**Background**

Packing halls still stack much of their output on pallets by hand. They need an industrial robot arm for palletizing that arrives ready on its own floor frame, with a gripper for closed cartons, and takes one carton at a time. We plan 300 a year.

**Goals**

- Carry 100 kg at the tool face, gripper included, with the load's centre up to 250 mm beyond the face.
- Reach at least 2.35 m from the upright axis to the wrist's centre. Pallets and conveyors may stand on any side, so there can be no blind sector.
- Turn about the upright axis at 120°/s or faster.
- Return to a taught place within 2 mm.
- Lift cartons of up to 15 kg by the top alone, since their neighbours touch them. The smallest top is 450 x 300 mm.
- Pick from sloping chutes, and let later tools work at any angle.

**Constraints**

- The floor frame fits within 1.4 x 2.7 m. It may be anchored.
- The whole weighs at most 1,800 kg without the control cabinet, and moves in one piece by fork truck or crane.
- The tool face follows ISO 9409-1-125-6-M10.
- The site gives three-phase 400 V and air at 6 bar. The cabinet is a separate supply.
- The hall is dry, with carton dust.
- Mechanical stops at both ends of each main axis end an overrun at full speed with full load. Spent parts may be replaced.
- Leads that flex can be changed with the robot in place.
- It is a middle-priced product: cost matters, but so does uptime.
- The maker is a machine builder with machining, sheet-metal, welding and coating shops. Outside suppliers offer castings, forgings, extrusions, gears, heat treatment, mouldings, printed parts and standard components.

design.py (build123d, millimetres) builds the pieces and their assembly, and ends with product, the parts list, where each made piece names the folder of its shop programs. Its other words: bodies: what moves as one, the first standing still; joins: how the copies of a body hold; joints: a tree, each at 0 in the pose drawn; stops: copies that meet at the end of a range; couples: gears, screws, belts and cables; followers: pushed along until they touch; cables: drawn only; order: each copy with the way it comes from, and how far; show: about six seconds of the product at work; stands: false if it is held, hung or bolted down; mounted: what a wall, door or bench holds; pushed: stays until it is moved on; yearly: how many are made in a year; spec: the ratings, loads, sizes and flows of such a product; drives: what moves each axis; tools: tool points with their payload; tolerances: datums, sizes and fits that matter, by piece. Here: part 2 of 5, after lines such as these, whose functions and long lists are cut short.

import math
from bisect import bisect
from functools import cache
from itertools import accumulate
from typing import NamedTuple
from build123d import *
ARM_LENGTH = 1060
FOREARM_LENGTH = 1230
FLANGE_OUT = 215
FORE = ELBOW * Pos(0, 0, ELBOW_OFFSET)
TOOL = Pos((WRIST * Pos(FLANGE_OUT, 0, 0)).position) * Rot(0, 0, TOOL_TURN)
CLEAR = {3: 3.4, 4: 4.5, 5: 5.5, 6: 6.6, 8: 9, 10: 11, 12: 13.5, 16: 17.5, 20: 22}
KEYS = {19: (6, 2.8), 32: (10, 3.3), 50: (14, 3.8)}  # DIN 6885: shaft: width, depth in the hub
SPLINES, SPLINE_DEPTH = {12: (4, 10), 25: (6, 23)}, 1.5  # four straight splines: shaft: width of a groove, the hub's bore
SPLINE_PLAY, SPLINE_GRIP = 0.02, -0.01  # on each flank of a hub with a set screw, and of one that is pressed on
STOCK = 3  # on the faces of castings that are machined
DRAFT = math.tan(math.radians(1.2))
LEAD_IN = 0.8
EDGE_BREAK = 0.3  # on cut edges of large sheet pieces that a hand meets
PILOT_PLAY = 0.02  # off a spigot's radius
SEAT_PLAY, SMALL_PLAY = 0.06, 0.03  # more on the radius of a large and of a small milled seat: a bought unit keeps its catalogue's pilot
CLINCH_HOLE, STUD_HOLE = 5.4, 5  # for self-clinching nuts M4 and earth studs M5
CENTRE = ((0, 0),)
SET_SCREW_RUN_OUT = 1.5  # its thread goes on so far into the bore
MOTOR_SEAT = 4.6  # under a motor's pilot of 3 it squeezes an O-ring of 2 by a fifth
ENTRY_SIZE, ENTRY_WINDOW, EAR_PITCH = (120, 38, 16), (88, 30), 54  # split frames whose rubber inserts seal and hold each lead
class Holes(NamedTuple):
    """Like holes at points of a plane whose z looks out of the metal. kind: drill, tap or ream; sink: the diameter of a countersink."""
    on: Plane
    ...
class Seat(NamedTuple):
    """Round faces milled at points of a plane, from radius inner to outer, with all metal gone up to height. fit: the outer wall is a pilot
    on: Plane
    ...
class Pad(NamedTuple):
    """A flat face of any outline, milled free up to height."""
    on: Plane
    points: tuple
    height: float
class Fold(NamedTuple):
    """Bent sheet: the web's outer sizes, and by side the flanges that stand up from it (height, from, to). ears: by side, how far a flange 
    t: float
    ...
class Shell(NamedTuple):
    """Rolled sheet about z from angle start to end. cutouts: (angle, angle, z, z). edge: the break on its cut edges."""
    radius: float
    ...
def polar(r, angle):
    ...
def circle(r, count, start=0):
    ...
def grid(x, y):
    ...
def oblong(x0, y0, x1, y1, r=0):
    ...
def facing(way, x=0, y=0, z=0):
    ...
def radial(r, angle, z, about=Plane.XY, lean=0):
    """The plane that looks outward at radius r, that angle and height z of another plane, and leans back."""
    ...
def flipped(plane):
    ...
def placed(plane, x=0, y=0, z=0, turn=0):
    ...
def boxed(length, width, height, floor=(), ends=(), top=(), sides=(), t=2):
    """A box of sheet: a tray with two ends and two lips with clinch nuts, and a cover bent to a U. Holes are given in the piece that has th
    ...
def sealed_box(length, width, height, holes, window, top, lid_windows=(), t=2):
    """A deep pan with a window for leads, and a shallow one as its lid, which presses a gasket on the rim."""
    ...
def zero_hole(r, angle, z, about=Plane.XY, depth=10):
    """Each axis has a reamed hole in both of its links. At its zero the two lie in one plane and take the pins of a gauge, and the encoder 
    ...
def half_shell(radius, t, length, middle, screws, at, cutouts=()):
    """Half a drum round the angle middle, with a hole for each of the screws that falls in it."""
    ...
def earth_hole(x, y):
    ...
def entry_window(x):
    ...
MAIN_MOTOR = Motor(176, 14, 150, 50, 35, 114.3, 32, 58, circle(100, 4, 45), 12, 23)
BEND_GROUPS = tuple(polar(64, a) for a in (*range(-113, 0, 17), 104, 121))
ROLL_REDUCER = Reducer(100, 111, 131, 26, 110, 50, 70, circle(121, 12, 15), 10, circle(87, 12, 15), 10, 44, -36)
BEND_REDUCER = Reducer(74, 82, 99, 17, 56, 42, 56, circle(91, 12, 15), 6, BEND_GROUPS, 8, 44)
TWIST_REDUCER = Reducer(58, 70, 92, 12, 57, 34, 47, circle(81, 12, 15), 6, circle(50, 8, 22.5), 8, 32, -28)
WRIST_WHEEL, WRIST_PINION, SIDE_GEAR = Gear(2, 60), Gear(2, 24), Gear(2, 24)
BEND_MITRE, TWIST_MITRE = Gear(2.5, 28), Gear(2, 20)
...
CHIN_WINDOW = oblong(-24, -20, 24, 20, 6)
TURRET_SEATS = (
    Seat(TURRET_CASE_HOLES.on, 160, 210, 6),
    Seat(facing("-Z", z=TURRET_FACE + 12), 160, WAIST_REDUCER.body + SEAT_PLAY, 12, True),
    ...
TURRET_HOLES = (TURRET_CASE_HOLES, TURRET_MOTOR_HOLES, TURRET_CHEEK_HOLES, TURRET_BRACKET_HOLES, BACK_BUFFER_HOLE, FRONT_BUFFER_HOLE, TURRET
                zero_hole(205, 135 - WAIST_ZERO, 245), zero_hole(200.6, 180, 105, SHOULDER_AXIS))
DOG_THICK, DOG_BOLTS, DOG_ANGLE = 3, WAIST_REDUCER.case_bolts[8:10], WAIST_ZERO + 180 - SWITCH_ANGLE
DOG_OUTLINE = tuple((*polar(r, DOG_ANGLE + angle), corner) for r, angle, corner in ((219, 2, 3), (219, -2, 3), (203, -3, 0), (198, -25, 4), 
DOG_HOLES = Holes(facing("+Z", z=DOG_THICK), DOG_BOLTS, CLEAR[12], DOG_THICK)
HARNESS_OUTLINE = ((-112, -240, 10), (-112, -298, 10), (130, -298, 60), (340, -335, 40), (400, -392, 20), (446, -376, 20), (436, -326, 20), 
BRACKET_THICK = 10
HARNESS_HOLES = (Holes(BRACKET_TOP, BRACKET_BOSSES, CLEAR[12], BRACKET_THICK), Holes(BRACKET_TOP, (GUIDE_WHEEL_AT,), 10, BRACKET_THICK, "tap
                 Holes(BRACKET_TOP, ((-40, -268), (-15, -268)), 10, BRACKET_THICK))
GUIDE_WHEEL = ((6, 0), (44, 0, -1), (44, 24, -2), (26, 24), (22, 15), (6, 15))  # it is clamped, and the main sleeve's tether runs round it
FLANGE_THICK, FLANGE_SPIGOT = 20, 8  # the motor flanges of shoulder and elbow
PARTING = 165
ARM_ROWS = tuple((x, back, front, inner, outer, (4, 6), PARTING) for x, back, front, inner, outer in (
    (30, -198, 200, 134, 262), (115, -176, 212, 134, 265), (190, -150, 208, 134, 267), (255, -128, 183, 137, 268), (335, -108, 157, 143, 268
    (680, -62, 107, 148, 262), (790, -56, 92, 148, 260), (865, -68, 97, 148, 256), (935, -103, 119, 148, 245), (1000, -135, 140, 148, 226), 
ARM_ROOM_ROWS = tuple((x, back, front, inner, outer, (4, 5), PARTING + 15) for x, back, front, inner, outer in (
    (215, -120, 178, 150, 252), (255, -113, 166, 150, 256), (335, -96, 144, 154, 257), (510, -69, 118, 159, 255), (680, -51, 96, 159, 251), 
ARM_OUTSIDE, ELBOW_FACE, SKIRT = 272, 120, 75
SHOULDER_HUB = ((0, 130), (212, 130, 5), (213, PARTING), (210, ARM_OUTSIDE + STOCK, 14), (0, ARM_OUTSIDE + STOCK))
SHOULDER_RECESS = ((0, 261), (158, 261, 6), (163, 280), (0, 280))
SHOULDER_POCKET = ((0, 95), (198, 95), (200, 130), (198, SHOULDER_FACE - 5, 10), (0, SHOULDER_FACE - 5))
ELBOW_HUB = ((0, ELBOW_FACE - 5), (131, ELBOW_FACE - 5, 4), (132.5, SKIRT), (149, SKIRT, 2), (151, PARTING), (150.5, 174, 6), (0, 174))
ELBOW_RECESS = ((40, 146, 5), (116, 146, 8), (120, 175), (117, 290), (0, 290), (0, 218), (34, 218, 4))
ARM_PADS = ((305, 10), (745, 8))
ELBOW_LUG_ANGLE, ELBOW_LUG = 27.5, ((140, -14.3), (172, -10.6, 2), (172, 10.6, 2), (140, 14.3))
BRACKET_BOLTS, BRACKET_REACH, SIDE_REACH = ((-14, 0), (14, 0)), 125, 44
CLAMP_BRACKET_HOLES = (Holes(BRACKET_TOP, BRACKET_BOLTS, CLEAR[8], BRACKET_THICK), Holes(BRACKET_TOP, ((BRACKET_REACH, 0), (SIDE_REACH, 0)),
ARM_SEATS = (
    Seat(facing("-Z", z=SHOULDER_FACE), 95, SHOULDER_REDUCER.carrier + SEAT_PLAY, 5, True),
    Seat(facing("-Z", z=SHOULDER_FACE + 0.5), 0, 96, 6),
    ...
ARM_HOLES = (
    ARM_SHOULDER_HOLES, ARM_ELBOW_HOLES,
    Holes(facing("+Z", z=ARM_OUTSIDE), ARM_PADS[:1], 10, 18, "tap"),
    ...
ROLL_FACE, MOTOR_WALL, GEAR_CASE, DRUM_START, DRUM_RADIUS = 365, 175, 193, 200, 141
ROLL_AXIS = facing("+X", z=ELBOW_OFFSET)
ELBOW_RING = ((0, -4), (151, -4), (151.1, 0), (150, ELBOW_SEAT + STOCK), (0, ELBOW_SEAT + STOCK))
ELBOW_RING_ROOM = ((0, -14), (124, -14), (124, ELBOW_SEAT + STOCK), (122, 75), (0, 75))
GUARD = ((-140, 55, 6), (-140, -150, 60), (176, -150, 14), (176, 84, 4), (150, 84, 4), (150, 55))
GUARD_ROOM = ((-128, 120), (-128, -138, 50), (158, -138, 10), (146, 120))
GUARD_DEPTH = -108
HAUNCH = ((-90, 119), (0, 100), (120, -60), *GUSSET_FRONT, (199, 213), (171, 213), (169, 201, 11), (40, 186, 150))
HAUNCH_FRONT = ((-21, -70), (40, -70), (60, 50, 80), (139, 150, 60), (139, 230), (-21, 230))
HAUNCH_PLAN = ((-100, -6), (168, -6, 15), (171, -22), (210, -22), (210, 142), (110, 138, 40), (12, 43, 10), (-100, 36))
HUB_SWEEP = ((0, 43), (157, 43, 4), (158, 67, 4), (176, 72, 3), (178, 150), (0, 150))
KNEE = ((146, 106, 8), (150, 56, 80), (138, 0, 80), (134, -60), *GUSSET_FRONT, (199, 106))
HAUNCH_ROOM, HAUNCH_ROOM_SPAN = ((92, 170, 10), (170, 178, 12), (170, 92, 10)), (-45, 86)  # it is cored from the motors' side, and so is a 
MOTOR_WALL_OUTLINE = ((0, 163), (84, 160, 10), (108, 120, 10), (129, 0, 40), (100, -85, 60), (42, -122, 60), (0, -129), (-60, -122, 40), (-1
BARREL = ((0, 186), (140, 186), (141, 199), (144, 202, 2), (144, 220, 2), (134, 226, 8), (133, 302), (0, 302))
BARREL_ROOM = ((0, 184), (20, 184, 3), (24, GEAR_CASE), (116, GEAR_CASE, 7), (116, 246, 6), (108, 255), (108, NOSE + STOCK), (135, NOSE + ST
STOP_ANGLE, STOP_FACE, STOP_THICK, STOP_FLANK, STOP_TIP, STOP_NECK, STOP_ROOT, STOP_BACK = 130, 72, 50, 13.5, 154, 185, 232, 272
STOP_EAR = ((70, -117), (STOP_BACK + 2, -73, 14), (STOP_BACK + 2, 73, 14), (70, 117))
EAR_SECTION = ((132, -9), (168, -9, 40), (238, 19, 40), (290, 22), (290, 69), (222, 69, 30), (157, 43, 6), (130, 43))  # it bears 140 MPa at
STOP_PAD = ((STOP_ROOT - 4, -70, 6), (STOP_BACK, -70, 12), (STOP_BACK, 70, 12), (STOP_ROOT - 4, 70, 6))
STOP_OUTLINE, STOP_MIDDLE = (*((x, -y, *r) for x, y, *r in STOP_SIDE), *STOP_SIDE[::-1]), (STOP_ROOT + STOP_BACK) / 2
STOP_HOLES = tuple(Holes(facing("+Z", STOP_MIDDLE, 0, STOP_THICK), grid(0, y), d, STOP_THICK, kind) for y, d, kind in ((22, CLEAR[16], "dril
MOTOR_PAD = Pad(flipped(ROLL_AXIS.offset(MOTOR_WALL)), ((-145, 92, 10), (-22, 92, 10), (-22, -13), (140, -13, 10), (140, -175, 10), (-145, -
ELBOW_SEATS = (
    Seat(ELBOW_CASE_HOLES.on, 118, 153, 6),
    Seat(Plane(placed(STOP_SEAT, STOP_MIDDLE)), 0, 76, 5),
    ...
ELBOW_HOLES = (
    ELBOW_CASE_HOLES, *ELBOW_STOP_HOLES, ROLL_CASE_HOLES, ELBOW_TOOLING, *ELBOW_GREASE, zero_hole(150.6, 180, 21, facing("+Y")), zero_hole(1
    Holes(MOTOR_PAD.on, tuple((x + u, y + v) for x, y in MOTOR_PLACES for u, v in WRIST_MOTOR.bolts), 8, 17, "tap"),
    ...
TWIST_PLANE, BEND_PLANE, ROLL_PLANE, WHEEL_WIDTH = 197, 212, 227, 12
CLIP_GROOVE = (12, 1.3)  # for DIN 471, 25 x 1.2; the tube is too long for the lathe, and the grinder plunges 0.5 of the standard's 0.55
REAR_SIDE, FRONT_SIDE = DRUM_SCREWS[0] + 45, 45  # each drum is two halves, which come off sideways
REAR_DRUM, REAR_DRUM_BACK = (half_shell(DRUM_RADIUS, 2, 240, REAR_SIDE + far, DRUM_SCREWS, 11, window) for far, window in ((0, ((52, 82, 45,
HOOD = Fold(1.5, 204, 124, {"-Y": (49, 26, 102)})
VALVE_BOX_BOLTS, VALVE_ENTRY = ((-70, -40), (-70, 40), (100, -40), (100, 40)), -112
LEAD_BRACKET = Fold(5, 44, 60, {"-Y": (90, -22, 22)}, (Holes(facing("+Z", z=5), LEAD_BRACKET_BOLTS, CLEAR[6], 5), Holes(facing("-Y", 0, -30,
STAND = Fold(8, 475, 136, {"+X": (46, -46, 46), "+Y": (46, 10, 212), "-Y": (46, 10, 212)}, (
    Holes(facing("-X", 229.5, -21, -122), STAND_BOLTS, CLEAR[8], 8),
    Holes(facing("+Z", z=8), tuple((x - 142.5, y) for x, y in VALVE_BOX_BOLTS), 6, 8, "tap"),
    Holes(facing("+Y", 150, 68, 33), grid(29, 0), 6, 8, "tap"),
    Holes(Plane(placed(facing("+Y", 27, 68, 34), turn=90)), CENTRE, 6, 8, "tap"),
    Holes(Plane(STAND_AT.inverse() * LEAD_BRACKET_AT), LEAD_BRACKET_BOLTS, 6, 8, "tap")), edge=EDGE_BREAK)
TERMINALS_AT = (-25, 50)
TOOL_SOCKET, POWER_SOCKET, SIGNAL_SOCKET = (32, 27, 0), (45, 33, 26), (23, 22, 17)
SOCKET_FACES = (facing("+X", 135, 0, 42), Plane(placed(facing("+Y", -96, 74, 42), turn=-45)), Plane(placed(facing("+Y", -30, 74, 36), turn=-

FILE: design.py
VALVE_TRAY, VALVE_COVER = sealed_box(
    270, 148, 94,
    holes=(Holes(facing("+Z", z=2), VALVE_BOX_BOLTS, CLEAR[6], 2), Holes(facing("+Z", z=2), tuple((x, y) for x in (VALVE_ENTRY, *TERMINALS_AT) for y in (-EAR_PITCH, EAR_PITCH)), CLINCH_HOLE, 2), earth_hole(108, 0),
           *(holes for face, (d, ears, _) in zip(SOCKET_FACES, (TOOL_SOCKET, POWER_SOCKET, SIGNAL_SOCKET)) for holes in (Holes(face, CENTRE, d - 9, 2), Holes(face, grid(ears, 0), CLINCH_HOLE, 2)))),
    window=entry_window(VALVE_ENTRY), top=(earth_hole(-75, 30),))

# ---------------------------------------------------------------- forearm
FOREARM_END, POST_AT, BELL_RADIUS = 1004, 457, 110
FOREARM_PROFILE = ((0, 358), (104, 358), (104, 386, 2), (76, 388, 8), (72, 470, 100), (72, 806, 30), (BELL_RADIUS, 845, 25), (BELL_RADIUS, 905, 2), (107, 909, 2), (107, 965, 25), (80, 998, 8), (80, 1011), (0, 1011))
FOREARM_ROOM = ((0, 305), (106, 320), (106, 360), (56, 360), (56, 386), (64, 400, 30), (63, 470), (63, 810, 30), (98, 850, 20), (97, 955, 18), (72, 980, 6), (36, 980), (36, FOREARM_END + STOCK), (82, FOREARM_END + STOCK), (82, 1045), (0, 1056))
FORE_AXIS = facing("+X")
POST_ANGLES = (0, 90, 180, 270)
DUCT_FACE, DUCT_BOLTS = 130, tuple((x, z) for x in (740, 885) for z in (-44, 28))
SHROUD_RADIUS, SHROUD_BOLTS = 126.5, tuple((a, x) for a in (90, 180) for x in (865, 950))
GUIDE_AT, GUIDE_BOLTS = facing("-Z", 765, 0, -72), grid(16, 0)
WRIST_BOLTS, WRIST_PIN = circle(66, 12, 15), ((66, 0),)  # the pin clocks the wrist to the forearm
FOREARM_ROOT_HOLES = Holes(FORE_AXIS.offset(383), ROLL_REDUCER.out_bolts, CLEAR[10], 26)
FOREARM_SEATS = (
    Seat(flipped(FORE_AXIS.offset(ROLL_FACE)), 50, ROLL_REDUCER.carrier + SEAT_PLAY, 5, True),
    Seat(flipped(FORE_AXIS.offset(POST_AT + 14)), DRUM_RADIUS, 160, 28),
    Seat(FOREARM_ROOT_HOLES.on, 77, 112, 10),
    Seat(FORE_AXIS.offset(FOREARM_END), 30, 85, 6),
    Seat(FORE_AXIS.offset(979), 30, 39, FOREARM_END - 979, True),
)
FOREARM_HOLES = (
    FOREARM_ROOT_HOLES,
    Holes(FORE_AXIS.offset(FOREARM_END), WRIST_BOLTS, 10, 20, "tap"),
    *(Holes(radial(DRUM_RADIUS, a, POST_AT, FORE_AXIS), CENTRE, 6, 14, "tap") for a in POST_ANGLES),
    Holes(facing("+Y", y=DUCT_FACE), DUCT_BOLTS, 6, 13, "tap"),
    *(Holes(radial(SHROUD_RADIUS, a, x, FORE_AXIS), CENTRE, 6, 13, "tap") for a, x in SHROUD_BOLTS),
    Holes(FORE_AXIS.offset(FOREARM_END), WRIST_PIN, 6, 9), zero_hole(104, 180, 374, FORE_AXIS),
    Holes(GUIDE_AT, GUIDE_BOLTS, 6, 10, "tap"),
)
FRONT_DRUM, FRONT_DRUM_BACK = (half_shell(DRUM_RADIUS, 2, 148, FRONT_SIDE + far, POST_ANGLES, 13, window) for far, window in ((0, ((20, 62, 28, 150),)), (180, ())))
DRUM_BAND = half_shell(DRUM_RADIUS + 2, 3, 26, FRONT_SIDE, POST_ANGLES, 13)
SHROUD_START = 800
SHROUD = Shell(SHROUD_RADIUS, 1.5, 190, 40, 205, tuple(Holes(radial(SHROUD_RADIUS + 1.5, a, x - SHROUD_START), CENTRE, CLEAR[6], 1.5) for a, x in SHROUD_BOLTS), edge=EDGE_BREAK)
DUCT_AT = FORE * facing("-Y", 812, DUCT_FACE + 1.5, 8).location
DUCT_TIES = Holes(facing("-Z"), tuple((x + u, v) for x in (-132, 25, 125) for u, v in grid(6, 42)), 4, 1.5)  # pairs of holes for cable ties
DUCT = Fold(1.5, 386, 108, {"+Y": (28, -193, 189), "-Y": (28, -193, 189), "+X": (48, -50, 50)}, (Holes(facing("-Z"), tuple((x - 812, z + 8) for x, z in DUCT_BOLTS), CLEAR[6], 1.5), DUCT_TIES), edge=EDGE_BREAK)
GUIDE_SIZE, GUIDE_WALL, GUIDE_LENGTH = 60, 3, 78
GUIDE_HOLES = (Holes(facing("+Z", z=GUIDE_WALL), GUIDE_BOLTS, CLEAR[6], GUIDE_WALL), Holes(facing("+Z", z=GUIDE_SIZE), GUIDE_BOLTS, 13, GUIDE_WALL))
CARTRIDGE_FLANGE, CARTRIDGE_NOSE = 8, 170
CARTRIDGE_PROFILE = ((23.5, -20, -LEAD_IN), (39 - SEAT_PLAY, -20, -LEAD_IN), (39 - SEAT_PLAY, 0), (77, 0, -0.5), (77, CARTRIDGE_FLANGE, -0.5), (42 - SEAT_PLAY, CARTRIDGE_FLANGE), (42 - SEAT_PLAY, 16, -LEAD_IN), (31, 16, 4),
                     (30, CARTRIDGE_NOSE, -1), (23.5, CARTRIDGE_NOSE, -LEAD_IN), (23.5, CARTRIDGE_NOSE - 12), (19, CARTRIDGE_NOSE - 12), (19, 6), (20, 6), (20, -2, -0.5), (23.5, -2))
TUBE_CLIPS = (BEND_PLANE + 30, FOREARM_END - 14 - CLIP_GROOVE[1], BEND_PLANE + 4 - CLIP_GROOVE[1])  # before the 6805, behind the cartridge, behind the bend wheel
CIRCLIP_GROOVE = (23.5, 24.75, -15.85, -14)  # DIN 472, 47 x 1.75
CARTRIDGE_HOLES = (Holes(facing("+Z", z=CARTRIDGE_FLANGE), WRIST_BOLTS, CLEAR[10], CARTRIDGE_FLANGE), Holes(facing("+Z", z=CARTRIDGE_FLANGE), WRIST_PIN, 6.2, CARTRIDGE_FLANGE))

# ---------------------------------------------------------------- wrist
BODY_FOOT = FOREARM_END + CARTRIDGE_FLANGE - FOREARM_LENGTH
BEND_FACE, DISC_FACE, HEAD_FACE, SIDE_FACE = -70, -55, 60, 62
BEND_SEAL, BEND_BEARING_AT = (52, 68, 8), 39  # a shaft seal outside the 6909 keeps the wrist's grease in; its lip runs on a hard sleeve on the side case's nose
SEAL_SLEEVE = (45, BEND_SEAL[0], SIDE_FACE - BEND_BEARING_AT - 12)  # it slides on, and retaining compound fixes and seals it
BEND_AXIS = facing("+Y")
BEND_OUTPUT = BEND_AXIS.offset(BEND_FACE)
BODY_NECK = ((0, BODY_FOOT - 8), (77, BODY_FOOT - 8), (77, BODY_FOOT + 18, 2), (56, BODY_FOOT + 20, 6), (48, -115, 200), (47, 0), (0, 0))
BODY_NECK_ROOM = ((0, BODY_FOOT - 55), (79, BODY_FOOT - 42), (79, BODY_FOOT - STOCK), (39, BODY_FOOT - STOCK), (39, BODY_FOOT + 20), (45, BODY_FOOT + 32, 20), (39.5, -115, 200), (39.5, 0), (0, 0))
BODY_HEAD = ((0, -80), (54, -80), (54, 66), (0, 66))
BODY_HEAD_ROOM = ((0, -120), (97, -107), (97, BEND_FACE - 4), (42, BEND_FACE - 4), (42, 32, 5), (30, 34), (30, HEAD_FACE + STOCK), (56, HEAD_FACE + STOCK), (56, 90), (0, 98))
BODY_FOOT_HOLES = Holes(FORE_AXIS.offset(BODY_FOOT + 15), WRIST_BOLTS, CLEAR[10], 20)
BODY_DISC_HOLES = Holes(BEND_AXIS.offset(DISC_FACE), BEND_GROUPS, CLEAR[8], 21)
BODY_GREASE = Holes(facing("-Y", -140, -56), CENTRE, 6, 17, "tap")  # the outlet of the grease that enters at the bend cover
BODY_HOLES = (BODY_FOOT_HOLES, BODY_DISC_HOLES, BODY_GREASE, Holes(flipped(FORE_AXIS.offset(BODY_FOOT)), WRIST_PIN, 6, 9), zero_hole(92, 270, -63, BEND_AXIS))
BODY_SEATS = (
    Seat(flipped(FORE_AXIS.offset(BODY_FOOT)), 33, 82, 6),
    Seat(flipped(FORE_AXIS.offset(BODY_FOOT + 10)), 33, 42, 10, True),
    Seat(BODY_FOOT_HOLES.on, 57, 85, 10),
    Seat(flipped(BEND_OUTPUT), 36, BEND_REDUCER.carrier + SEAT_PLAY, 4, True),
    Seat(flipped(BEND_AXIS.offset(DISC_FACE + 4)), 92, 111, 26),
    Seat(BEND_AXIS.offset(HEAD_FACE), 24, 59, 6),
    Seat(BEND_AXIS.offset(BEND_BEARING_AT - 1), 24, BEND_SEAL[1] / 2, HEAD_FACE - BEND_BEARING_AT + 1, True),  # 1 deeper than the bearing, which floats
    Seat(BODY_DISC_HOLES.on, 0, 7.5, 8, at=BEND_GROUPS),
)
TWIST_FACE, SIDE_PITCH = 197, 2 * SIDE_GEAR.pitch
TWIST_APEX, TWIST_SEAT, RING_SEAT = 2 * SIDE_PITCH, TWIST_FACE - TWIST_REDUCER.back, BEND_FACE - BEND_REDUCER.front
BEND_RING = ((0, -121), (108, -121), (116, -104, 25), (116, -50), (0, -50))
BEND_RING_ROOM = ((0, -160), (79, -148), (79, -78), (95, -75, 2), (95, -55), (0, -42))
BEND_WEB = ((20, -108, 20), (98, -62, 40), (152, -52), (154, 0), (152, 52), (98, 62, 40), (20, 108, 20))
TWIST_RING = ((0, 126), (90, 126), (96, 136, 6), (96, 158), (0, 158))
BELLY = ((0, -31), (34, -28, 8), (34, 60), (0, 60))
BELLY_ROOM = ((0, -19), (19, -19, 6), (19, 100), (0, 102))  # one core hollows the belly and its neck, with a print at each mouth
NECK_ROOM = ((0, TWIST_APEX), (17, TWIST_APEX), (17, 190), (0, 192))
SIDE_PAD = ((60, -50, 10), (134, -56), (134, 56), (60, 50, 10), (58, 0))
SIDE_BOLTS = tuple((x, side * z) for x, z in ((72, 38), (104, 42)) for side in (-1, 1))
HOUSING_BEND_HOLES = Holes(flipped(BEND_AXIS.offset(RING_SEAT)), BEND_REDUCER.case_bolts, 6, 18, "tap")
HOUSING_TWIST_HOLES = Holes(FORE_AXIS.offset(TWIST_SEAT), TWIST_REDUCER.case_bolts, 6, 14, "tap")
HOUSING_PAD = Pad(BEND_AXIS.offset(SIDE_FACE), oblong(45, -75, 130, 75, 8), 40)
HOUSING_SEATS = (
    Seat(HOUSING_BEND_HOLES.on, 73, 120, 10),
    Seat(flipped(BEND_AXIS.offset(-73)), 73, BEND_REDUCER.body + SMALL_PLAY, -73 - RING_SEAT, True),
    Seat(HOUSING_TWIST_HOLES.on, 0, 130, 9),
    Seat(FORE_AXIS.offset(TWIST_SEAT - 10.5), 0, TWIST_REDUCER.body + SMALL_PLAY, 10.5, True),
    Seat(FORE_AXIS.offset(TWIST_APEX), 0, 24, TWIST_SEAT - 10.5 - TWIST_APEX),
    Seat(BEND_AXIS.offset(-4), 0, 22.5, SIDE_FACE + 4, True, ((TWIST_APEX, 0),)),
)
HOUSING_GREASE = Holes(facing("+Z", TWIST_APEX, 14, 34), CENTRE, 6, 12, "tap")  # the inlet for the twist gears and reducer; a flush plug shuts it, to pass the neck
HOUSING_HOLES = (HOUSING_BEND_HOLES, HOUSING_TWIST_HOLES, zero_hole(116, 270, -63, BEND_AXIS, 23), zero_hole(96, 90, 143, FORE_AXIS), HOUSING_GREASE, Holes(HOUSING_PAD.on, SIDE_BOLTS, 8, 14, "tap"))
BEND_COVER_PROFILE = ((0, 8), (66, 8, 1.5), (68, -4), (BEND_REDUCER.carrier, -4, -LEAD_IN), (BEND_REDUCER.carrier, 0), (99, 0, -0.5), (99, 6, 2), (84, 6, 1.5), (77, 16, 6), (0, 16))
BEND_COVER_HOLES = (Holes(facing("+Z", z=6), BEND_REDUCER.case_bolts, CLEAR[6], 6), Holes(facing("+Z", z=16), grid(50, 0), 6, 8, "tap"))

# the side case with its spur train, in which z is the distance from the forearm's axis
SIDE_TOP, SIDE_FLOOR, NOSE_END, LID_THICK = 98, 78, 35, 10
SIDE_SHAFTS = tuple((k * SIDE_PITCH, 0) for k in range(3))
SIDE_CASE_LENGTH, SIDE_CASE_RADIUS, LID_LENGTH, LID_RADIUS = 47, 82, 60, 88
LID_BOLTS = ((-55, -40), (-55, 40), (20, -70), (20, 70), (78, -62), (78, 62))
LID_DOWELS = ((-66, 0), (48, 52))
SIDE_CASE_SEATS = (
    Seat(facing("+Z", z=NOSE_END + 2), 0, 17.5, SIDE_FLOOR - NOSE_END - 2, True, SIDE_SHAFTS[::2]),  # for 6202s: at the drive's peak the mitre gears put 2.5 kN of their 3.75 on them
    Seat(facing("+Z", z=NOSE_END - 1), 0, 14.5, 4, at=SIDE_SHAFTS[::2]),
    Seat(facing("+Z", z=SIDE_FLOOR - 7), 0, 14, 7, True, SIDE_SHAFTS[1:2]),
    Seat(facing("+Z", z=SIDE_FLOOR - 8), 0, 11.5, 2, at=SIDE_SHAFTS[1:2]),
    Seat(facing("+Z", z=86), 0, 7.2, 13, at=SIDE_BOLTS),
)
SIDE_CASE_HOLES = (Holes(facing("+Z", z=86), SIDE_BOLTS, CLEAR[8], 24), Holes(facing("+Z", z=SIDE_TOP), LID_BOLTS, 5, 12, "tap"), Holes(facing("+Z", z=SIDE_TOP), LID_DOWELS, 6, 10, "ream"))
SIDE_GREASE = tuple(Holes(facing(way, x, side * SIDE_CASE_RADIUS, 88), CENTRE, 6, 8, "tap") for way, side, x in (("+Y", 1, 36), ("-Y", -1, 8)))  # inlet and outlet of the spur train
SIDE_GREASE_WAYS = tuple(holes._replace(d=5, depth=SIDE_CASE_RADIUS - 28, kind="drill") for holes in SIDE_GREASE)
ROLLER_BAR = Pos(50, 15, LID_THICK) * Rot(0, 0, 106)
ROLLER_BAR_BOLTS, ROLLER_AXIS, END_ROLLER_AT = ((22, 0), (46, 0)), 57, (-145, 0)
SIDE_SHIM = (22, 27.8, 0.5)  # chosen from 0.2 to 0.9 to leave each shaft 0.1 of end play
LID_SEAT = Seat(facing("-Z", z=7.6), 0, 14, 7.6, True, SIDE_SHAFTS)
LID_HOLES = (Holes(facing("+Z", z=LID_THICK), LID_BOLTS, CLEAR[5], LID_THICK, sink=11.4), Holes(facing("+Z", z=LID_THICK), LID_DOWELS, 6, LID_THICK, "ream"), Holes(Plane(ROLLER_BAR), ROLLER_BAR_BOLTS, 6, LID_THICK, "tap"))
SIDE_TEETH = (81, 95)
GEAR_HEAD = ((9.5, SIDE_TEETH[0], 0.5), (SIDE_GEAR.tip, SIDE_TEETH[0]), (SIDE_GEAR.tip, SIDE_TEETH[1]), (9.5, SIDE_TEETH[1], 0.5), (9.5, SIDE_TOP), (7.5, SIDE_TOP), (7.5, SIDE_TOP + 7, -0.5), (0, SIDE_TOP + 7))
GEAR_SHAFT_PROFILE = ((0, 15), (6, 15, -0.5), (6, 34), (7.5, 34, -0.5), (7.5, NOSE_END + 13), (9.5, NOSE_END + 13), *GEAR_HEAD)
IDLER_PROFILE = ((0, SIDE_FLOOR - 7), (7.5, SIDE_FLOOR - 7, -0.5), (7.5, SIDE_FLOOR), (9.5, SIDE_FLOOR), *GEAR_HEAD)
MITRE_BACK = {TWIST_MITRE: 34, BEND_MITRE: 54}
MITRE_PLAY = {TWIST_MITRE: SPLINE_PLAY, BEND_MITRE: 0.045}  # on each flank: the wider splines scatter more; it is 0.6 minutes of arc at the bend axis
ROLLER_BRACKET = Fold(8, 326, 44, {"+X": (78, -22, 22)}, (
    Holes(facing("+Z", z=8), ROLLER_BAR_BOLTS, CLEAR[6], 8), Holes(facing("+Z", z=8), (END_ROLLER_AT,), 12, 8, "tap"), Holes(facing("-X", 155, 0, ROLLER_AXIS), CENTRE, 12, 8, "tap")), edge=EDGE_BREAK)
LONG_ROLLER = ((6.2, 0), (40, 0, 7), (40, 215, 7), (6.2, 215))
END_ROLLER = ((6.2, 0), (17.5, 0, 4), (17.5, 139, 4), (6.2, 139))

# the tool flange: ISO 9409-1-125-6-M10
TOOL_BOLTS, TOOL_PIN, TOOL_RECESS, TOOL_THICK = circle(62.5, 6, 30), (polar(62.5, 0),), 40, FLANGE_OUT - TWIST_FACE
TOOL_FLANGE_PROFILE = ((0, -4), (TWIST_REDUCER.bore - PILOT_PLAY, -4, -LEAD_IN), (TWIST_REDUCER.bore - PILOT_PLAY, 0), (80, 0, -1), (80, TOOL_THICK, -1), (TOOL_RECESS, TOOL_THICK, -LEAD_IN), (TOOL_RECESS, TOOL_THICK - 8), (0, TOOL_THICK - 8))
TOOL_FLANGE_SPOTS = Seat(facing("+Z", z=9), 0, 7, 10, at=TWIST_REDUCER.out_bolts)
TOOL_FLANGE_HOLES = (Holes(TOOL_FLANGE_SPOTS.on, TWIST_REDUCER.out_bolts, CLEAR[8], 9), Holes(facing("+Z", z=TOOL_THICK), TOOL_BOLTS, 10, TOOL_THICK, "tap"), Holes(facing("+Z", z=TOOL_THICK), TOOL_PIN, 10, 10, "ream"))
TOOL_ZERO_HOLE = zero_hole(80, 180, TOOL_THICK / 2, depth=8)

# ---------------------------------------------------------------- gripper, downward from the flange's face
ADAPTER_THICK, TRAY_FLOOR, TRAY_RADIUS, TRAY_HEIGHT = 26, -90, 248, 66
COLUMN_SIZE, COLUMN_LENGTH, COLUMN_BOLTS = 60, 82, grid(15, 15)
HEAD_TOP, HEAD_THICK, CUP_PLATE_TOP, CUP_PLATE_THICK, CUP_LIP = TRAY_FLOOR - 3 - COLUMN_LENGTH, 15, -298, 10, -364
RAIL_SIZE, RAIL_WALL, RAIL_LENGTH, RAILS_AT, RAIL_BOLTS = 30, 3, 340, grid(50, 0), grid(0, 110)
POSTS_AT, CUPS_AT, EJECTOR_AT = grid(0, 97), grid(73, 168), (-98, -5)
POST_LENGTH = HEAD_TOP - HEAD_THICK - CUP_PLATE_TOP
ADAPTER_PROFILE = ((10, TRAY_FLOOR, -1), (48, TRAY_FLOOR, -1), (48, -ADAPTER_THICK, 2), (77, -ADAPTER_THICK, -1), (77, 0, -1), (TOOL_RECESS - PILOT_PLAY, 0), (TOOL_RECESS - PILOT_PLAY, 6, -LEAD_IN), (10, 6, -1))
ADAPTER_HOLES = (Holes(facing("-Z", z=-ADAPTER_THICK), TOOL_BOLTS, CLEAR[10], ADAPTER_THICK), Holes(Plane.XY, TOOL_PIN, 10.03, 12, "ream"), Holes(facing("-Z", z=TRAY_FLOOR), COLUMN_BOLTS, 8, 24, "tap"))
TRAY_HOLES = (Holes(facing("+Z", z=3), COLUMN_BOLTS, CLEAR[8], 3), Holes(facing("+Z", z=3), ((105, -40),), 30, 3))
TRAY_RIM = Shell(TRAY_RADIUS, 2, TRAY_HEIGHT, -99.8, 259.8, edge=EDGE_BREAK)
EDGING_WALL, EDGING_DEPTH = 1.5, 7  # a soft edging keeps the rim from chafing the hose
COLUMN_HOLES = (Holes(facing("+Z", z=COLUMN_LENGTH), COLUMN_BOLTS, CLEAR[8], COLUMN_LENGTH), Holes(facing("+Z", z=COLUMN_LENGTH), CENTRE, 20, COLUMN_LENGTH))
HEAD_OUTLINE = oblong(-65, -135, 65, 135, 6)
HEAD_HOLES = (Holes(facing("-Z", z=-HEAD_THICK), COLUMN_BOLTS, CLEAR[8], HEAD_THICK), Holes(Plane.XY, POSTS_AT, CLEAR[10], HEAD_THICK), Holes(Plane.XY, tuple((x, y) for x, _ in RAILS_AT for _, y in RAIL_BOLTS), 6, HEAD_THICK, "tap"))
RAIL_HOLES = (Holes(facing("+Z", z=RAIL_WALL), RAIL_BOLTS, CLEAR[6], RAIL_WALL), Holes(facing("+Z", z=RAIL_SIZE), RAIL_BOLTS, 12, RAIL_WALL), Holes(facing("+X", RAIL_SIZE / 2, 60, RAIL_SIZE / 2), grid(36, 0), 7, RAIL_WALL))
POST_PROFILE = ((0, 0), (22, 0, -1), (22, POST_LENGTH, -1), (0, POST_LENGTH))
POST_HOLES = (Holes(facing("-Z"), CENTRE, 10, 24, "tap"), Holes(facing("+Z", z=POST_LENGTH), CENTRE, 10, 24, "tap"))
CUP_PLATE_OUTLINE = ((-112, -188, 6), (92, -188, 6), (92, -148, 6), (40, -135, 12), (40, 135, 12), (92, 148, 6), (92, 188, 6), (-112, 188, 6), (-112, 148, 6), (-40, 135, 12), (-40, 72, 12), (-124, 62, 6), (-124, -72, 6), (-40, -82, 12), (-40, -135, 12), (-112, -148, 6))
CUP_PLATE_HOLES = (Holes(facing("-Z", z=-CUP_PLATE_THICK), POSTS_AT, CLEAR[10], CUP_PLATE_THICK), Holes(Plane.XY, CUPS_AT, 14, CUP_PLATE_THICK, "tap"), Holes(facing("+Z", *EJECTOR_AT), grid(0, EAR_PITCH), 4, CUP_PLATE_THICK, "tap"))
SWITCH_BOX = TOOL * placed(facing("+X", 65, 60, HEAD_TOP + RAIL_SIZE / 2), turn=90)
SWITCH_TRAY, SWITCH_COVER = boxed(
    100, 136, 56,
    floor=(Holes(facing("+Z", z=2), grid(0, 36), CLEAR[5], 2), Holes(facing("+Z", 30, 0, 2), grid(0, EAR_PITCH), CLINCH_HOLE, 2)),
    sides=(Holes(facing("-Y", -16, -70, 24), CENTRE, 20, 2),))


# ---------------------------------------------------------------- sketches and features
def corners(points):
    """A closed outline as lines (start, end) and arcs (start, middle, end). A point's third number rounds its corner, or chamfers it if negative."""
    ends = []
    for before, here, after in zip((points[-1], *points), points, (*points[1:], points[0])):
        p, size = Vector(*here[:2]), here[2] if len(here) > 2 else 0
        u, v = (Vector(*before[:2]) - p).normalized(), (Vector(*after[:2]) - p).normalized()
        half = math.radians(u.get_angle(v)) / 2
        if size > 0:
            ends.append((p + u * size / math.tan(half), p + (u + v).normalized() * size * (1 / math.sin(half) - 1), p + v * size / math.tan(half)))
        else:
            ends.append((p - u * size, p - v * size) if size else (p,))
    runs = [run for a, b in zip(ends, (*ends[1:], ends[0])) for run in (a, (a[-1], b[0]))]
    return [run for run in runs if (run[0] - run[-1]).length > 1e-6]


def closed(runs):
    face = Face(Wire([Edge.make_line(*run) if len(run) == 2 else Edge.make_three_point_arc(*run) for run in runs]))
    return face if face.normal_at().Z > 0 else -face


def outline(points, plane=Plane.XY):
    return plane * closed(corners(points))


def turned(profile, plane=Plane.XY):
    """The solid that a profile of (radius, height) sweeps about a plane's normal."""
    return plane * Solid.revolve(outline(profile, Plane.XZ), 360, Axis.Z)


def prism(points, low, high, plane=Plane.XY):
    return Solid.extrude(outline(points, plane.offset(low)), plane.z_dir * (high - low))


def drafted(points, low, high, plane=Plane.XY, draft=1.5):
    """A prism that narrows from the plane toward each of its ends."""
    def narrowed(by):
        moved = []
        for before, here, after in zip((points[-1], *points), points, (*points[1:], points[0])):
            p = Vector(*here[:2])
            u, v = (p - Vector(*before[:2])).normalized(), (Vector(*after[:2]) - p).normalized()
            p += Vector(-u.Y - v.Y, u.X + v.X) * (way * by / (1 + u.dot(v)))
            moved.append((p.X, p.Y, *here[2:]))
        return moved
    way = math.copysign(1, sum(a[0] * b[1] - a[1] * b[0] for a, b in zip(points, (*points[1:], points[0]))))
    levels = sorted({low, 0, high})
    return Solid.make_loft([outline(narrowed(abs(z) * math.tan(math.radians(draft))), plane.offset(z)).outer_wire() for z in levels], ruled=True)


def waisted(axis, pull, low, high, reach=260):
    """All between two levels of an axis, with draft on both faces away from the parting."""
    lean = reach * DRAFT
    ends = ((low, 0), (low + lean, -reach), (high - lean, -reach), (high, 0), (high - lean, reach), (low + lean, reach))
    return prism(ends, -900, 900, Plane((0, 0, 0), x_dir=axis, z_dir=Vector(axis).cross(Vector(pull))))


def boss(plane, foot, top, low, high):
    return turned(((0, low), (foot, low), (top, high), (0, high)), plane)


def hole_profile(holes):
    r, core = holes.d / 2, holes.drill / 2
    mouth = ((holes.sink / 2, 0.5), (holes.sink / 2, 0), (r, r - holes.sink / 2)) if holes.sink else ((r, 3),)
    step = ((r, -holes.depth), (core, -holes.depth)) if core < r else ()
    return (0, mouth[0][1]), *mouth, *step, *[(core, -holes.drilled)] * (holes.kind != "ream"), (0, -holes.drilled - 0.6 * core)


def seat_profile(seat):
    wall = ((seat.outer, seat.height - LEAD_IN), (seat.outer + LEAD_IN, seat.height), (seat.outer + LEAD_IN, seat.height + 0.5)) if seat.fit else ((seat.outer, seat.height),)
    return (seat.inner, 0), (seat.outer, 0), *wall, (seat.inner, wall[-1][1])


def cutters(feature):
    if isinstance(feature, Pad):
        return [prism(feature.points, 0, feature.height, feature.on)]
    one = turned(seat_profile(feature) if isinstance(feature, Seat) else hole_profile(feature))
    return [placed(feature.on, *point) * one for point in feature.at]


def turn(profile, plane=Plane.XY, mode=Mode.ADD):
    revolve(outline(profile, plane * Plane.XZ), Axis(plane.origin, plane.z_dir), mode=mode)


def machine(*features):
    """Takes seats, pads and holes out of the part in hand."""
    for feature in features:
        add(cutters(feature), mode=Mode.SUBTRACT)


def bore(*all_holes):
    add([tool for holes in all_holes for tool in cutters(holes)], mode=Mode.SUBTRACT)


def keyway(shaft, plane=Plane.XY):
    width, depth = KEYS[shaft]
    add(prism(oblong(0, -width / 2 - 0.01, shaft / 2 + depth, width / 2 + 0.01), -100, 100, plane), mode=Mode.SUBTRACT)


def spline_grooves(shaft, end, back):
    """The four grooves from a shaft's end to the back of its hub, behind which they run out round."""
    r, way = SPLINES[shaft][0] / 2, math.copysign(1, back - end)
    low, high = sorted((end - way * (r + 1), back + way * r))
    return tuple(Pad(radial(shaft / 2 - SPLINE_DEPTH, angle, 0), oblong(-r, low, r, high, r), SPLINE_DEPTH + 2) for angle in (0, 90, 180, 270))


def spline_outline(shaft, play):
    """What the broach takes from a hub: room for the four splines, which centre it by their flanks."""
    (width, hub), r, points = SPLINES[shaft], shaft / 2 + 0.15, []
    flank, start = width / 2 - play, math.degrees(math.asin((width / 2 - play) / r))
    gap = ((math.sqrt((hub / 2 - 0.5) ** 2 - flank ** 2), flank), *(polar(r, start + (90 - 2 * start) * k / 6) for k in range(7)))
    for a in (k * math.pi / 2 for k in range(4)):
        points += [(round(x * math.cos(a) - y * math.sin(a), 3), round(x * math.sin(a) + y * math.cos(a), 3)) for x, y in (*gap, gap[0][::-1])]
    return tuple(points)


def splined_bore(shaft, play=SPLINE_PLAY):
    add(prism(spline_outline(shaft, play), -100, 100), mode=Mode.SUBTRACT)


def set_screw_hole(hub, shaft, z, m):
    return Holes(radial(hub, 135 if shaft in SPLINES else 180, z), CENTRE, m, hub - shaft / 2 + SET_SCREW_RUN_OUT, "tap")


def tooth_outline(gear):
    """Involute teeth of 20 degrees, with one tooth on the x axis."""
    base, root, pressure = gear.pitch * math.cos(math.radians(20)), gear.pitch - 1.25 * gear.module, math.radians(20)

    def half(r):
        angle = math.acos(min(base / r, 1))
        return math.degrees((math.pi * gear.module - 2 * BACKLASH) / 4 / gear.pitch + math.tan(pressure) - pressure - math.tan(angle) + angle)
    step, low, runs = 360 / gear.teeth, max(base, root + 0.3 * gear.module), []
    for k in range(gear.teeth):
        flank = [(r, half(r)) for r in (low, (low + gear.tip) / 2, gear.tip)]
        rise, fall = ([Vector(*polar(r, k * step + side * a)) for r, a in flank] for side in (-1, 1))
        foot, next_foot = (Vector(*polar(root, k * step + a)) for a in (half(low) + 6 * gear.module / root, step - half(low) - 6 * gear.module / root))
        runs += [rise, (rise[2], fall[2]), fall[::-1], (fall[0], foot), (foot, next_foot), (next_foot, Vector(*polar(low, (k + 1) * step - half(low))))]
    return closed(runs)


def cut_teeth(gear, low, high):
    gaps = outline(oblong(-2 * gear.tip, -2 * gear.tip, 2 * gear.tip, 2 * gear.tip))
    gaps = Face(gaps.outer_wire(), [tooth_outline(gear).outer_wire()])
    extrude(Plane.XY.offset(low) * gaps, high - low, dir=(0, 0, 1), mode=Mode.SUBTRACT)

def section(x, y0, y1, z0, z1, n, mid, slope):
    """The outline across X at x: y0 to y1 wide at height mid, z0 to z1 high; n says how full it is above and below. Both halves lean in from mid by slope."""
    y, half, edges = (y0 + y1) / 2, (y1 - y0) / 2, []
    for high, power in zip((z1 - mid, z0 - mid), n):
        lean = min(slope * abs(high), 0.6 * half)
        turns = [k * math.pi / 400 for k in range(401)]
        rise = [abs(math.sin(t)) ** (2 / power) if 0 < k < 400 else 0 for k, t in enumerate(turns)]
        fine = [Vector(x, y + (half - lean * r) * math.copysign(abs(math.cos(t)) ** (2 / power), math.cos(t)), mid + high * r) for t, r in zip(turns, rise)]
        run = [0, *accumulate((b - a).length for a, b in zip(fine, fine[1:]))]
        spots = [(bisect(run, s := run[-1] * k / 12) - 1, s) for k in range(1, 12)]
        points = [fine[0], *(fine[i] + (fine[i + 1] - fine[i]) * ((s - run[i]) / (run[i + 1] - run[i])) for i, s in spots), fine[-1]]
        ways = [Vector(0, -lean, way * high).normalized() * (run[-1] / 12) for way in (1, -1)]
        edges.append(Edge.make_spline(points, ways, parameters=list(range(13)), scale=False))
    return Wire(edges)


def barrel_end(row, depth):
    """Rows that close an end round a barrel about z."""
    x, y0, y1, z0, z1, n, mid = row
    y, steps = (y0 + y1) / 2, (1, 0.99, 0.97, 0.93, 0.87, 0.8, 0.7, 0.6, 0.5, 0.4, 0.3, 0.2, 0.12)
    return [(x - depth * (1 - math.sqrt(1 - f * f)), y + (y0 - y) * f, y + (y1 - y) * f, *(mid + (z - mid) * (1 - (1 - f) ** 4 * 1.3) for z in (z0, z1)), n, mid) for f in steps]


def even(rows, count=36):
    """Rows at even steps, on curves that pass through the given ones and never overshoot them."""
    flat = [(*r[:5], *r[5], r[6]) for r in rows]
    steps = [math.hypot(b[0] - a[0], max(abs(v - u) for u, v in zip(a[1:5], b[1:5]))) for a, b in zip(flat, flat[1:])]
    rates = [[(v - u) / h for u, v in zip(a, b)] for a, b, h in zip(flat, flat[1:], steps)]
    slopes = [rates[0], *([2 * p * q / (p + q) if p * q > 0 else 0 for p, q in zip(a, b)] for a, b in zip(rates, rates[1:])), rates[-1]]
    out = []
    for i in range(count):
        s, k = i * sum(steps) / (count - 1), 0
        while k < len(steps) - 1 and s > steps[k]:
            s, k = s - steps[k], k + 1
        t, h = s / steps[k], steps[k]
        r = [(1 + 2 * t) * (1 - t) ** 2 * a + t * (1 - t) ** 2 * h * p + t * t * (3 - 2 * t) * b + t * t * (t - 1) * h * q for a, b, p, q in zip(flat[k], flat[k + 1], slopes[k], slopes[k + 1])]
        out.append((*r[:5], (r[5], r[6]), r[7]))
    return out


def lofted(rows, barrel=0, count=36):
    """A smooth solid along X through rows (x, y0, y1, z0, z1, n, mid), with draft along z."""
    rows = even([*rows[:-1], *barrel_end(rows[-1], barrel)] if barrel else rows, count)
    near = [(rows[max(k - 1, 0)], rows[min(k + 1, len(rows) - 1)]) for k in range(len(rows))]
    steep = [min(math.hypot(1, max(abs(b[1] - a[1]), abs(b[2] - a[2])) / (b[0] - a[0])), 4) for a, b in near]
    return Solid.make_loft([section(*r, math.tan(math.radians(2)) * s) for r, s in zip(rows, steep)])


SIDES = {"+X": 0, "+Y": 90, "-X": 180, "-Y": 270}


def web_of(fold):
    """The flat part of a bent sheet's web: x0, y0, x1, y1."""
    edge = {side: (fold.length if "X" in side else fold.width) / 2 - (fold.radius + fold.t) * (side in fold.flanges) for side in SIDES}
    return -edge["-X"], -edge["-Y"], edge["+X"], edge["+Y"]


def cut_edges(sheet, t):
    """The edges along which a sheet's two sides meet its cut faces."""
    def square(edge):
        a, b = (face.normal_at(edge @ 0.5) for face in sheet.faces() if edge in face.edges())
        return abs(a.dot(b)) < 0.5
    return [edge for edge in sheet.edges() if not math.isclose(edge.length, t, abs_tol=0.01) and square(edge)]


def bent(fold):
    t, r, lap = fold.t, fold.radius, 3 * fold.edge
    with BuildPart() as part:
        extrude(outline(oblong(*web_of(fold))), t)
        if fold.edge:
            chamfer(cut_edges(part.part, t), fold.edge)
        for side, (height, start, end) in fold.flanges.items():
            out = (fold.length if "X" in side else fold.width) / 2
            leg = ((out - r - t - lap, 0), (out, 0, r + t), (out, height), (out - t, height), (out - t, t, r), (out - r - t - lap, t))
            low, high = (-end, -start) if side in ("+X", "-Y") else (start, end)
            across, ear = Plane(Rot(0, 0, SIDES[side]) * Plane.XZ.location), fold.ears.get(side, 0)
            flange = prism(leg, low, high, across)
            add(flange.chamfer(fold.edge, None, cut_edges(flange, t)) if fold.edge else flange)
            if ear:
                add(prism(oblong(out - t, r + t + 1, out, height), low - ear, high + ear, across))
        for cutout in fold.cutouts:
            add(prism(oblong(*cutout), -1, t + 1), mode=Mode.SUBTRACT)
        for holes in fold.holes:
            add([placed(holes.on, *p, -holes.depth - 0.1) * Solid.make_cylinder(holes.d / 2, holes.depth + 0.2) for p in holes.at], mode=Mode.SUBTRACT)
    return part.part


def rolled(shell):
    def sector(start, end, low, high, extra):
        wall = oblong(shell.radius - extra, low, shell.radius + shell.t + extra, high)
        return Rot(0, 0, start) * Solid.revolve(outline(wall, Plane.XZ), end - start, Axis.Z)
    with BuildPart() as part:
        add(sector(shell.start, shell.end, 0, shell.length, 0))
        for cutout in shell.cutouts:
            add(sector(*cutout, 1), mode=Mode.SUBTRACT)
        if shell.edge:
            chamfer(cut_edges(part.part, shell.t), shell.edge)
        if shell.holes:
            bore(*shell.holes)
    return part.part


def plate(points, thick, *holes, low=0, edge=0):
    with BuildPart() as part:
        extrude(outline(points, Plane.XY.offset(low)), thick)
        if edge:
            chamfer(part.edges().filter_by(Plane.XY), edge)
        if holes:
            bore(*holes)
    return part.part


def round_part(profile, *features):
    with BuildPart() as part:
        turn(profile)
        machine(*features)
    return part.part


def ring(inner, outer, low, high, edge=0):
    return (inner, low), (outer, low, -edge), (outer, high, -edge), (inner, high)


def box_tube(width, height, wall, length, *holes):
    """A length of hollow section along y, standing on z = 0."""
    with BuildPart() as part:
        with BuildSketch(Plane.XZ), Locations((0, height / 2)):
            RectangleRounded(width, height, 2 * wall)
            RectangleRounded(width - 2 * wall, height - 2 * wall, wall, mode=Mode.SUBTRACT)
        extrude(amount=length / 2, both=True)
        if holes:
            bore(*holes)
    return part.part


# ---------------------------------------------------------------- castings: the outer body, the cored room with its prints, then the machining
X, Y, Z = (1, 0, 0), (0, 1, 0), (0, 0, 1)


def casting(outer, room, seats, holes):
    with BuildPart() as part:
        add(outer)
        add(room, mode=Mode.SUBTRACT)
        machine(*seats)
        bore(*holes)
    return part.part


@cache
def base_body():
    with BuildPart() as part:
        add(drafted(FOOT_OUTLINE, 0, FOOT_TOP + STOCK, Plane.XY.offset(-STOCK), 2))
        turn(BASE_PROFILE)
        add(prism(GUSSET, -12, 12, Plane.XZ) & prism(((-11, 20), (11, 20), (7, 150), (-7, 150)), 0, 300, Plane.YZ))
        low = LEVER_CHEEK[0][1] - 3
        add(prism(((-CHEEK_HALF - 4, low), (CHEEK_HALF + 4, low), (CHEEK_HALF, CHEEK_TOP, 6), (-CHEEK_HALF, CHEEK_TOP, 6)), -75, LEVER_ROOM, LEVER_FACE) - turned(ring(0, 196, 0, 200)))
        add(prism((*LEVER_CHEEK, *((-u, v) for u, v in LEVER_CHEEK[::-1])), 0, LEVER_ROOM + 5, LEVER_FACE), mode=Mode.SUBTRACT)
        add(prism(((-62, -105), (62, -105), (58, 48, 8), (-58, 48, 8)), -28, 0, CONNECTOR_FACE))
    return part.part


def base_room():
    return turned(BASE_ROOM) + prism(BASE_WINDOW, -50, 0, CONNECTOR_FACE) + [drafted(room, -35, BASE_FLOOR - 2, Plane.XY.offset(-STOCK)) for room in CHEEK_ROOMS]


def make_base():
    return casting(base_body(), base_room(), BASE_SEATS, BASE_HOLES)


def stop_boss():
    return drafted([(x, -z, r) for x, z, r in STOP_BOSS], -STOP_BOSS_HALF, STOP_BOSS_HALF, facing("+Y"))


@cache
def turret_body():
    with BuildPart() as part:
        turn(TURRET_PROFILE)
        add(waisted(Z, Y, 200, 302), mode=Mode.INTERSECT)
        pads = turned(MOTOR_BOSS, facing("+Z", *WAIST_MOTOR_AT)).fuse(boss(Plane.XY, 62, 56, 280, 312))
        add(pads & waisted(Z, Y, 200, TURRET_TOP + 5.5))
        turn(DOME, SHOULDER_AXIS)
        add(drafted(TOOLING_PAD, -52, 0, facing("+Y", y=-160)))
        flanks = prism(oblong(0, PEDESTAL_FAR, 500, PEDESTAL_NEAR), 200, 500).fuse(prism(HEEL_SECTION, 0, 200, Plane.YZ) & prism(HEEL_PLAN, 200, 400))
        add(drafted([(x, -z, *r) for x, z, *r in PEDESTAL], HEEL_FAR, HEEL_NEAR, facing("+Y")) & flanks)
        add(drafted([(x, -z, *r) for x, z, *r in SHELF], 0, SHELF_REACH - 100, facing("+Y", y=100), 1.2))
        x, y, z = FRONT_BUFFER_HOLE.on.origin
        add(placed(facing("+Y", x, 100, z), turn=-FRONT_BUFFER_LEAN) * Pos((y - 100) * math.tan(math.radians(1.5)), 0) * drafted([(u, -v, r) for u, v, r in ABUTMENT], 0, y + FRONT_BUFFER[0] / 2 - 98))
        add(stop_boss())
        for x, z in BRACKET_BOSSES:
            add(boss(facing("+Y", x, 0, -z), 28, 21, 120, BRACKET_FACE + STOCK))
    return part.part


@cache
def turret_rooms():
    with BuildPart() as dome:
        add(drafted([(x, -z, r) for x, z, r in PEDESTAL_ROOM], PEDESTAL_FAR + 14, 76, facing("+Y")))
        add(stop_boss(), mode=Mode.SUBTRACT)
        turn(DOME_ROOM, SHOULDER_AXIS)
        add(prism(CHIN_WINDOW, -24, 6, CHIN))
    return dome.part, turned(GEAR_ROOM)


def make_turret():
    return casting(turret_body(), turret_rooms(), TURRET_SEATS, TURRET_HOLES)


@cache
def lower_arm_body():
    elbow = facing("+Z", ARM_LENGTH)
    with BuildPart() as part:
        add(lofted(ARM_ROWS, barrel=147))
        turn(SHOULDER_HUB)
        turn(SHOULDER_RECESS, mode=Mode.SUBTRACT)
        turn(ELBOW_HUB, elbow)
        add(placed(elbow, turn=ELBOW_LUG_ANGLE) * drafted(ELBOW_LUG, SKIRT + 1 - PARTING, 4, Plane.XY.offset(PARTING), 1))
        add(boss(elbow, 44, 42, 160, 222))
        for x, y in ARM_PADS:
            add(boss(facing("+Z", x, y), 38, 31, 254, ARM_OUTSIDE + STOCK))
    return part.part


@cache
def lower_arm_room():
    with BuildPart() as part:
        add(lofted(ARM_ROOM_ROWS, count=20))
        add(boss(facing("+X", 0, 25, 196), 30, 30, 170, 240))
        add(boss(facing("+X", 0, 8, 196), 28, 28, 890, 965))
        turn(SHOULDER_POCKET)
        turn(ELBOW_RECESS, facing("+Z", ARM_LENGTH))
    return part.part


def make_lower_arm():
    return casting(lower_arm_body(), lower_arm_room(), ARM_SEATS, ARM_HOLES)


@cache
def elbow_body():
    side = facing("+Y")
    with BuildPart() as part:
        add(drafted([(x, -z, *r) for x, z, *r in GUARD], GUARD_DEPTH, 0, side))
        add(drafted([(x, -z, *r) for x, z, *r in GUARD_ROOM], 0, 120, side.offset(-130), 1.5), mode=Mode.SUBTRACT)
        turn(ELBOW_RING, side)
        haunch = drafted([(x, -z, *r) for x, z, *r in HAUNCH], -24, 142, side) & prism(HAUNCH_FRONT, -100, 300, Plane.YZ) & prism(HAUNCH_PLAN, -100, 300)
        add(haunch - turned(HUB_SWEEP, side))
        add(drafted([(x, -z, *r) for x, z, *r in KNEE], GUARD_DEPTH + 2, 0, side))
        add(placed(side, turn=STOP_ANGLE) * drafted(STOP_EAR, -12, STOP_FACE) & turned(EAR_SECTION, side))
        add(placed(side, turn=STOP_ANGLE) * drafted(STOP_PAD, 0, STOCK + 20, Plane.XY.offset(STOP_FACE - 20)))
        turn(BARREL, ROLL_AXIS)
        add((prism(MOTOR_WALL_OUTLINE, 160, 210, ROLL_AXIS) + turned(ring(0, BARREL[1][0], 160, 210), ROLL_AXIS)) & waisted(X, Y, MOTOR_WALL - 5.5, 198))
    return part.part


def elbow_rooms():
    side = facing("+Y")
    return turned(BARREL_ROOM, ROLL_AXIS), turned(ELBOW_RING_ROOM, side), drafted([(x, -z, r) for x, z, r in HAUNCH_ROOM], *HAUNCH_ROOM_SPAN, side)


def make_elbow_housing():
    return casting(elbow_body(), elbow_rooms(), (MOTOR_PAD, *ELBOW_SEATS), ELBOW_HOLES)


@cache
def forearm_body():
    with BuildPart() as part:
        turn(FOREARM_PROFILE, FORE_AXIS)
        for angle in POST_ANGLES:
            add(boss(radial(0, angle, POST_AT, FORE_AXIS), 14, 10, 66, DRUM_RADIUS + STOCK) & turned(ring(0, DRUM_RADIUS + 2, 400, 500), FORE_AXIS))
        for x, z in DUCT_BOLTS:
            add(boss(facing("+Y", x, 0, -z), 14, 9, 44, DUCT_FACE))
        for angle, x in SHROUD_BOLTS:
            add(boss(radial(0, angle, x, FORE_AXIS), 14, 9, 100, SHROUD_RADIUS + 1) & turned(ring(0, SHROUD_RADIUS, 800, 1000), FORE_AXIS))
    return part.part


def forearm_room():
    return turned(FOREARM_ROOM, FORE_AXIS)


def make_forearm():
    return casting(forearm_body(), forearm_room(), FOREARM_SEATS, FOREARM_HOLES)


@cache
def wrist_body_body():
    with BuildPart() as part:
        turn(BODY_NECK, FORE_AXIS)
        turn(BODY_HEAD, BEND_AXIS)
        add(boss(BODY_GREASE.on, 11, 8, -14, 0))
        add(turned(ring(0, 95, -80, -40), BEND_AXIS) & waisted(Y, Z, -90, DISC_FACE + 3.5))
    return part.part


@cache
def wrist_body_room():
    with BuildPart() as part:
        turn(BODY_NECK_ROOM, FORE_AXIS)
        turn(BODY_HEAD_ROOM, BEND_AXIS)
    return part.part


def make_wrist_body():
    return casting(wrist_body_body(), wrist_body_room(), BODY_SEATS, BODY_HOLES)


@cache
def bend_housing_body():
    with BuildPart() as part:
        add(turned(BEND_RING, BEND_AXIS) & waisted(Y, Z, RING_SEAT - 5.5, -56))
        add(prism(BEND_WEB, -115, -50, BEND_AXIS) & waisted(Y, Z, -104, -57))
        add(turned(TWIST_RING, FORE_AXIS) & waisted(X, Z, 127, TWIST_SEAT + 5.5))
        turn(BELLY, facing("+Y", TWIST_APEX))
        turn(ring(0, 30, TWIST_APEX, 135), FORE_AXIS)
        add(prism(SIDE_PAD, 40, 75, BEND_AXIS) & waisted(Y, Z, 49, SIDE_FACE + 4))
    return part.part


def bend_housing_rooms():
    with BuildPart() as belly:
        turn(BELLY_ROOM, facing("+Y", TWIST_APEX))
        turn(NECK_ROOM, FORE_AXIS)
    return turned(BEND_RING_ROOM, BEND_AXIS), belly.part


def make_bend_housing():
    return casting(bend_housing_body(), bend_housing_rooms(), (HOUSING_PAD, *HOUSING_SEATS), HOUSING_HOLES)


# ---------------------------------------------------------------- skid, sheet and plate
def make_skid_plate():
    return plate(SKID_OUTLINE, SKID_THICK, *SKID_HOLES, *SKID_SINKS, low=-SKID_THICK, edge=SKID_EDGE)


def make_skid_pad():
    return plate(SKID_PAD, SKID_PAD_HOLE.depth, SKID_PAD_HOLE)


def make_fork_pocket():
    return box_tube(POCKET_WIDTH, POCKET_HEIGHT, POCKET_WALL, POCKET_LENGTH)


def make_harness_bracket():
    return plate(HARNESS_OUTLINE, BRACKET_THICK, *HARNESS_HOLES, edge=EDGE_BREAK)


def make_overtravel_dog():
    return plate(DOG_OUTLINE, DOG_THICK, DOG_HOLES)


CLAMP_BRACKET_OUTLINE = oblong(-28, -24, BRACKET_REACH + 24, 24, 12)


def make_clamp_bracket():
    return plate(CLAMP_BRACKET_OUTLINE, BRACKET_THICK, *CLAMP_BRACKET_HOLES)


def make_elbow_stop():
    return plate(STOP_OUTLINE, STOP_THICK, *STOP_HOLES)


def make_stop_pin():
    return round_part(STOP_PIN_PROFILE)


def make_stop_lever():
    return plate(LEVER_OUTLINE, LEVER_THICK, LEVER_HOLE)


def make_stop_bridge():
    return plate(BRIDGE_OUTLINE, BRIDGE_THICK, *BRIDGE_HOLES)


def make_connector_tray():
    return bent(CONNECTOR_TRAY)


def make_connector_cover():
    return bent(CONNECTOR_COVER)


def make_battery_tray():
    return bent(BATTERY_TRAY)


def make_battery_cover():
    return bent(BATTERY_COVER)


def make_battery_board():
    length, width, thick = BOARD_SIZE
    pegs = tuple((side * (CELL_X + x), CELL_Y + side * y) for side in (-1, 1) for x, y in HOLDER_PEGS)
    return plate(oblong(-length / 2, -width / 2, length / 2, width / 2), thick, Holes(facing("+Z", z=thick), BOARD_BOLTS, 3.2, thick), Holes(facing("+Z", z=thick), pegs, 2.64, thick))


def make_box_stand():
    return bent(STAND)


def make_lead_bracket():
    return bent(LEAD_BRACKET)


def make_valve_tray():
    return bent(VALVE_TRAY)


def make_valve_cover():
    return bent(VALVE_COVER)


def make_rear_drum():
    return rolled(REAR_DRUM)

def make_rear_drum_back():
    return rolled(REAR_DRUM_BACK)


def make_hose_hood():
    return bent(HOOD)


def make_front_drum():
    return rolled(FRONT_DRUM)


def make_front_drum_back():
    return rolled(FRONT_DRUM_BACK)


def make_drum_band():
    return rolled(DRUM_BAND)


def make_shroud():
    return rolled(SHROUD)


def make_hose_duct():
    return bent(DUCT)


def make_hose_guide():
    return box_tube(GUIDE_SIZE, GUIDE_SIZE, GUIDE_WALL, GUIDE_LENGTH, *GUIDE_HOLES)


def make_roller_bracket():
    return bent(ROLLER_BRACKET)


# ---------------------------------------------------------------- turned and milled pieces
def make_cable_tube():
    return round_part(TUBE_PROFILE, TUBE_HOLES)


def make_guide_wheel():
    return round_part(GUIDE_WHEEL)


def flange_profile(reducer):
    """A motor flange: the reducer's case lies on z = 0, the motor below. The groove takes an O-ring of 3."""
    spigot, pilot = reducer.carrier + GAP - SEAT_PLAY, MAIN_MOTOR.pilot / 2 + SMALL_PLAY
    return ((pilot, -FLANGE_THICK, -LEAD_IN), (reducer.body - 1, -FLANGE_THICK, -1), (reducer.body - 1, 0, -0.5), (spigot, 0), (spigot, 1.5), (spigot - 2.4, 1.5), (spigot - 2.4, 5.5), (spigot, 5.5),
            (spigot, FLANGE_SPIGOT, -1), (33, FLANGE_SPIGOT, -0.5), (33, MOTOR_SEAT - FLANGE_THICK), (pilot, MOTOR_SEAT - FLANGE_THICK))


def flange_bolts(reducer):
    return circle((reducer.carrier + reducer.body) / 2, 6)


def flange_holes(reducer):
    back = facing("-Z", z=-FLANGE_THICK)
    return Holes(back, flange_bolts(reducer), CLEAR[6], FLANGE_THICK), Holes(back, MAIN_MOTOR.bolts, 12, 20, "tap"), Holes(back, grid(0, 100), 6, FLANGE_THICK + FLANGE_SPIGOT, "tap")
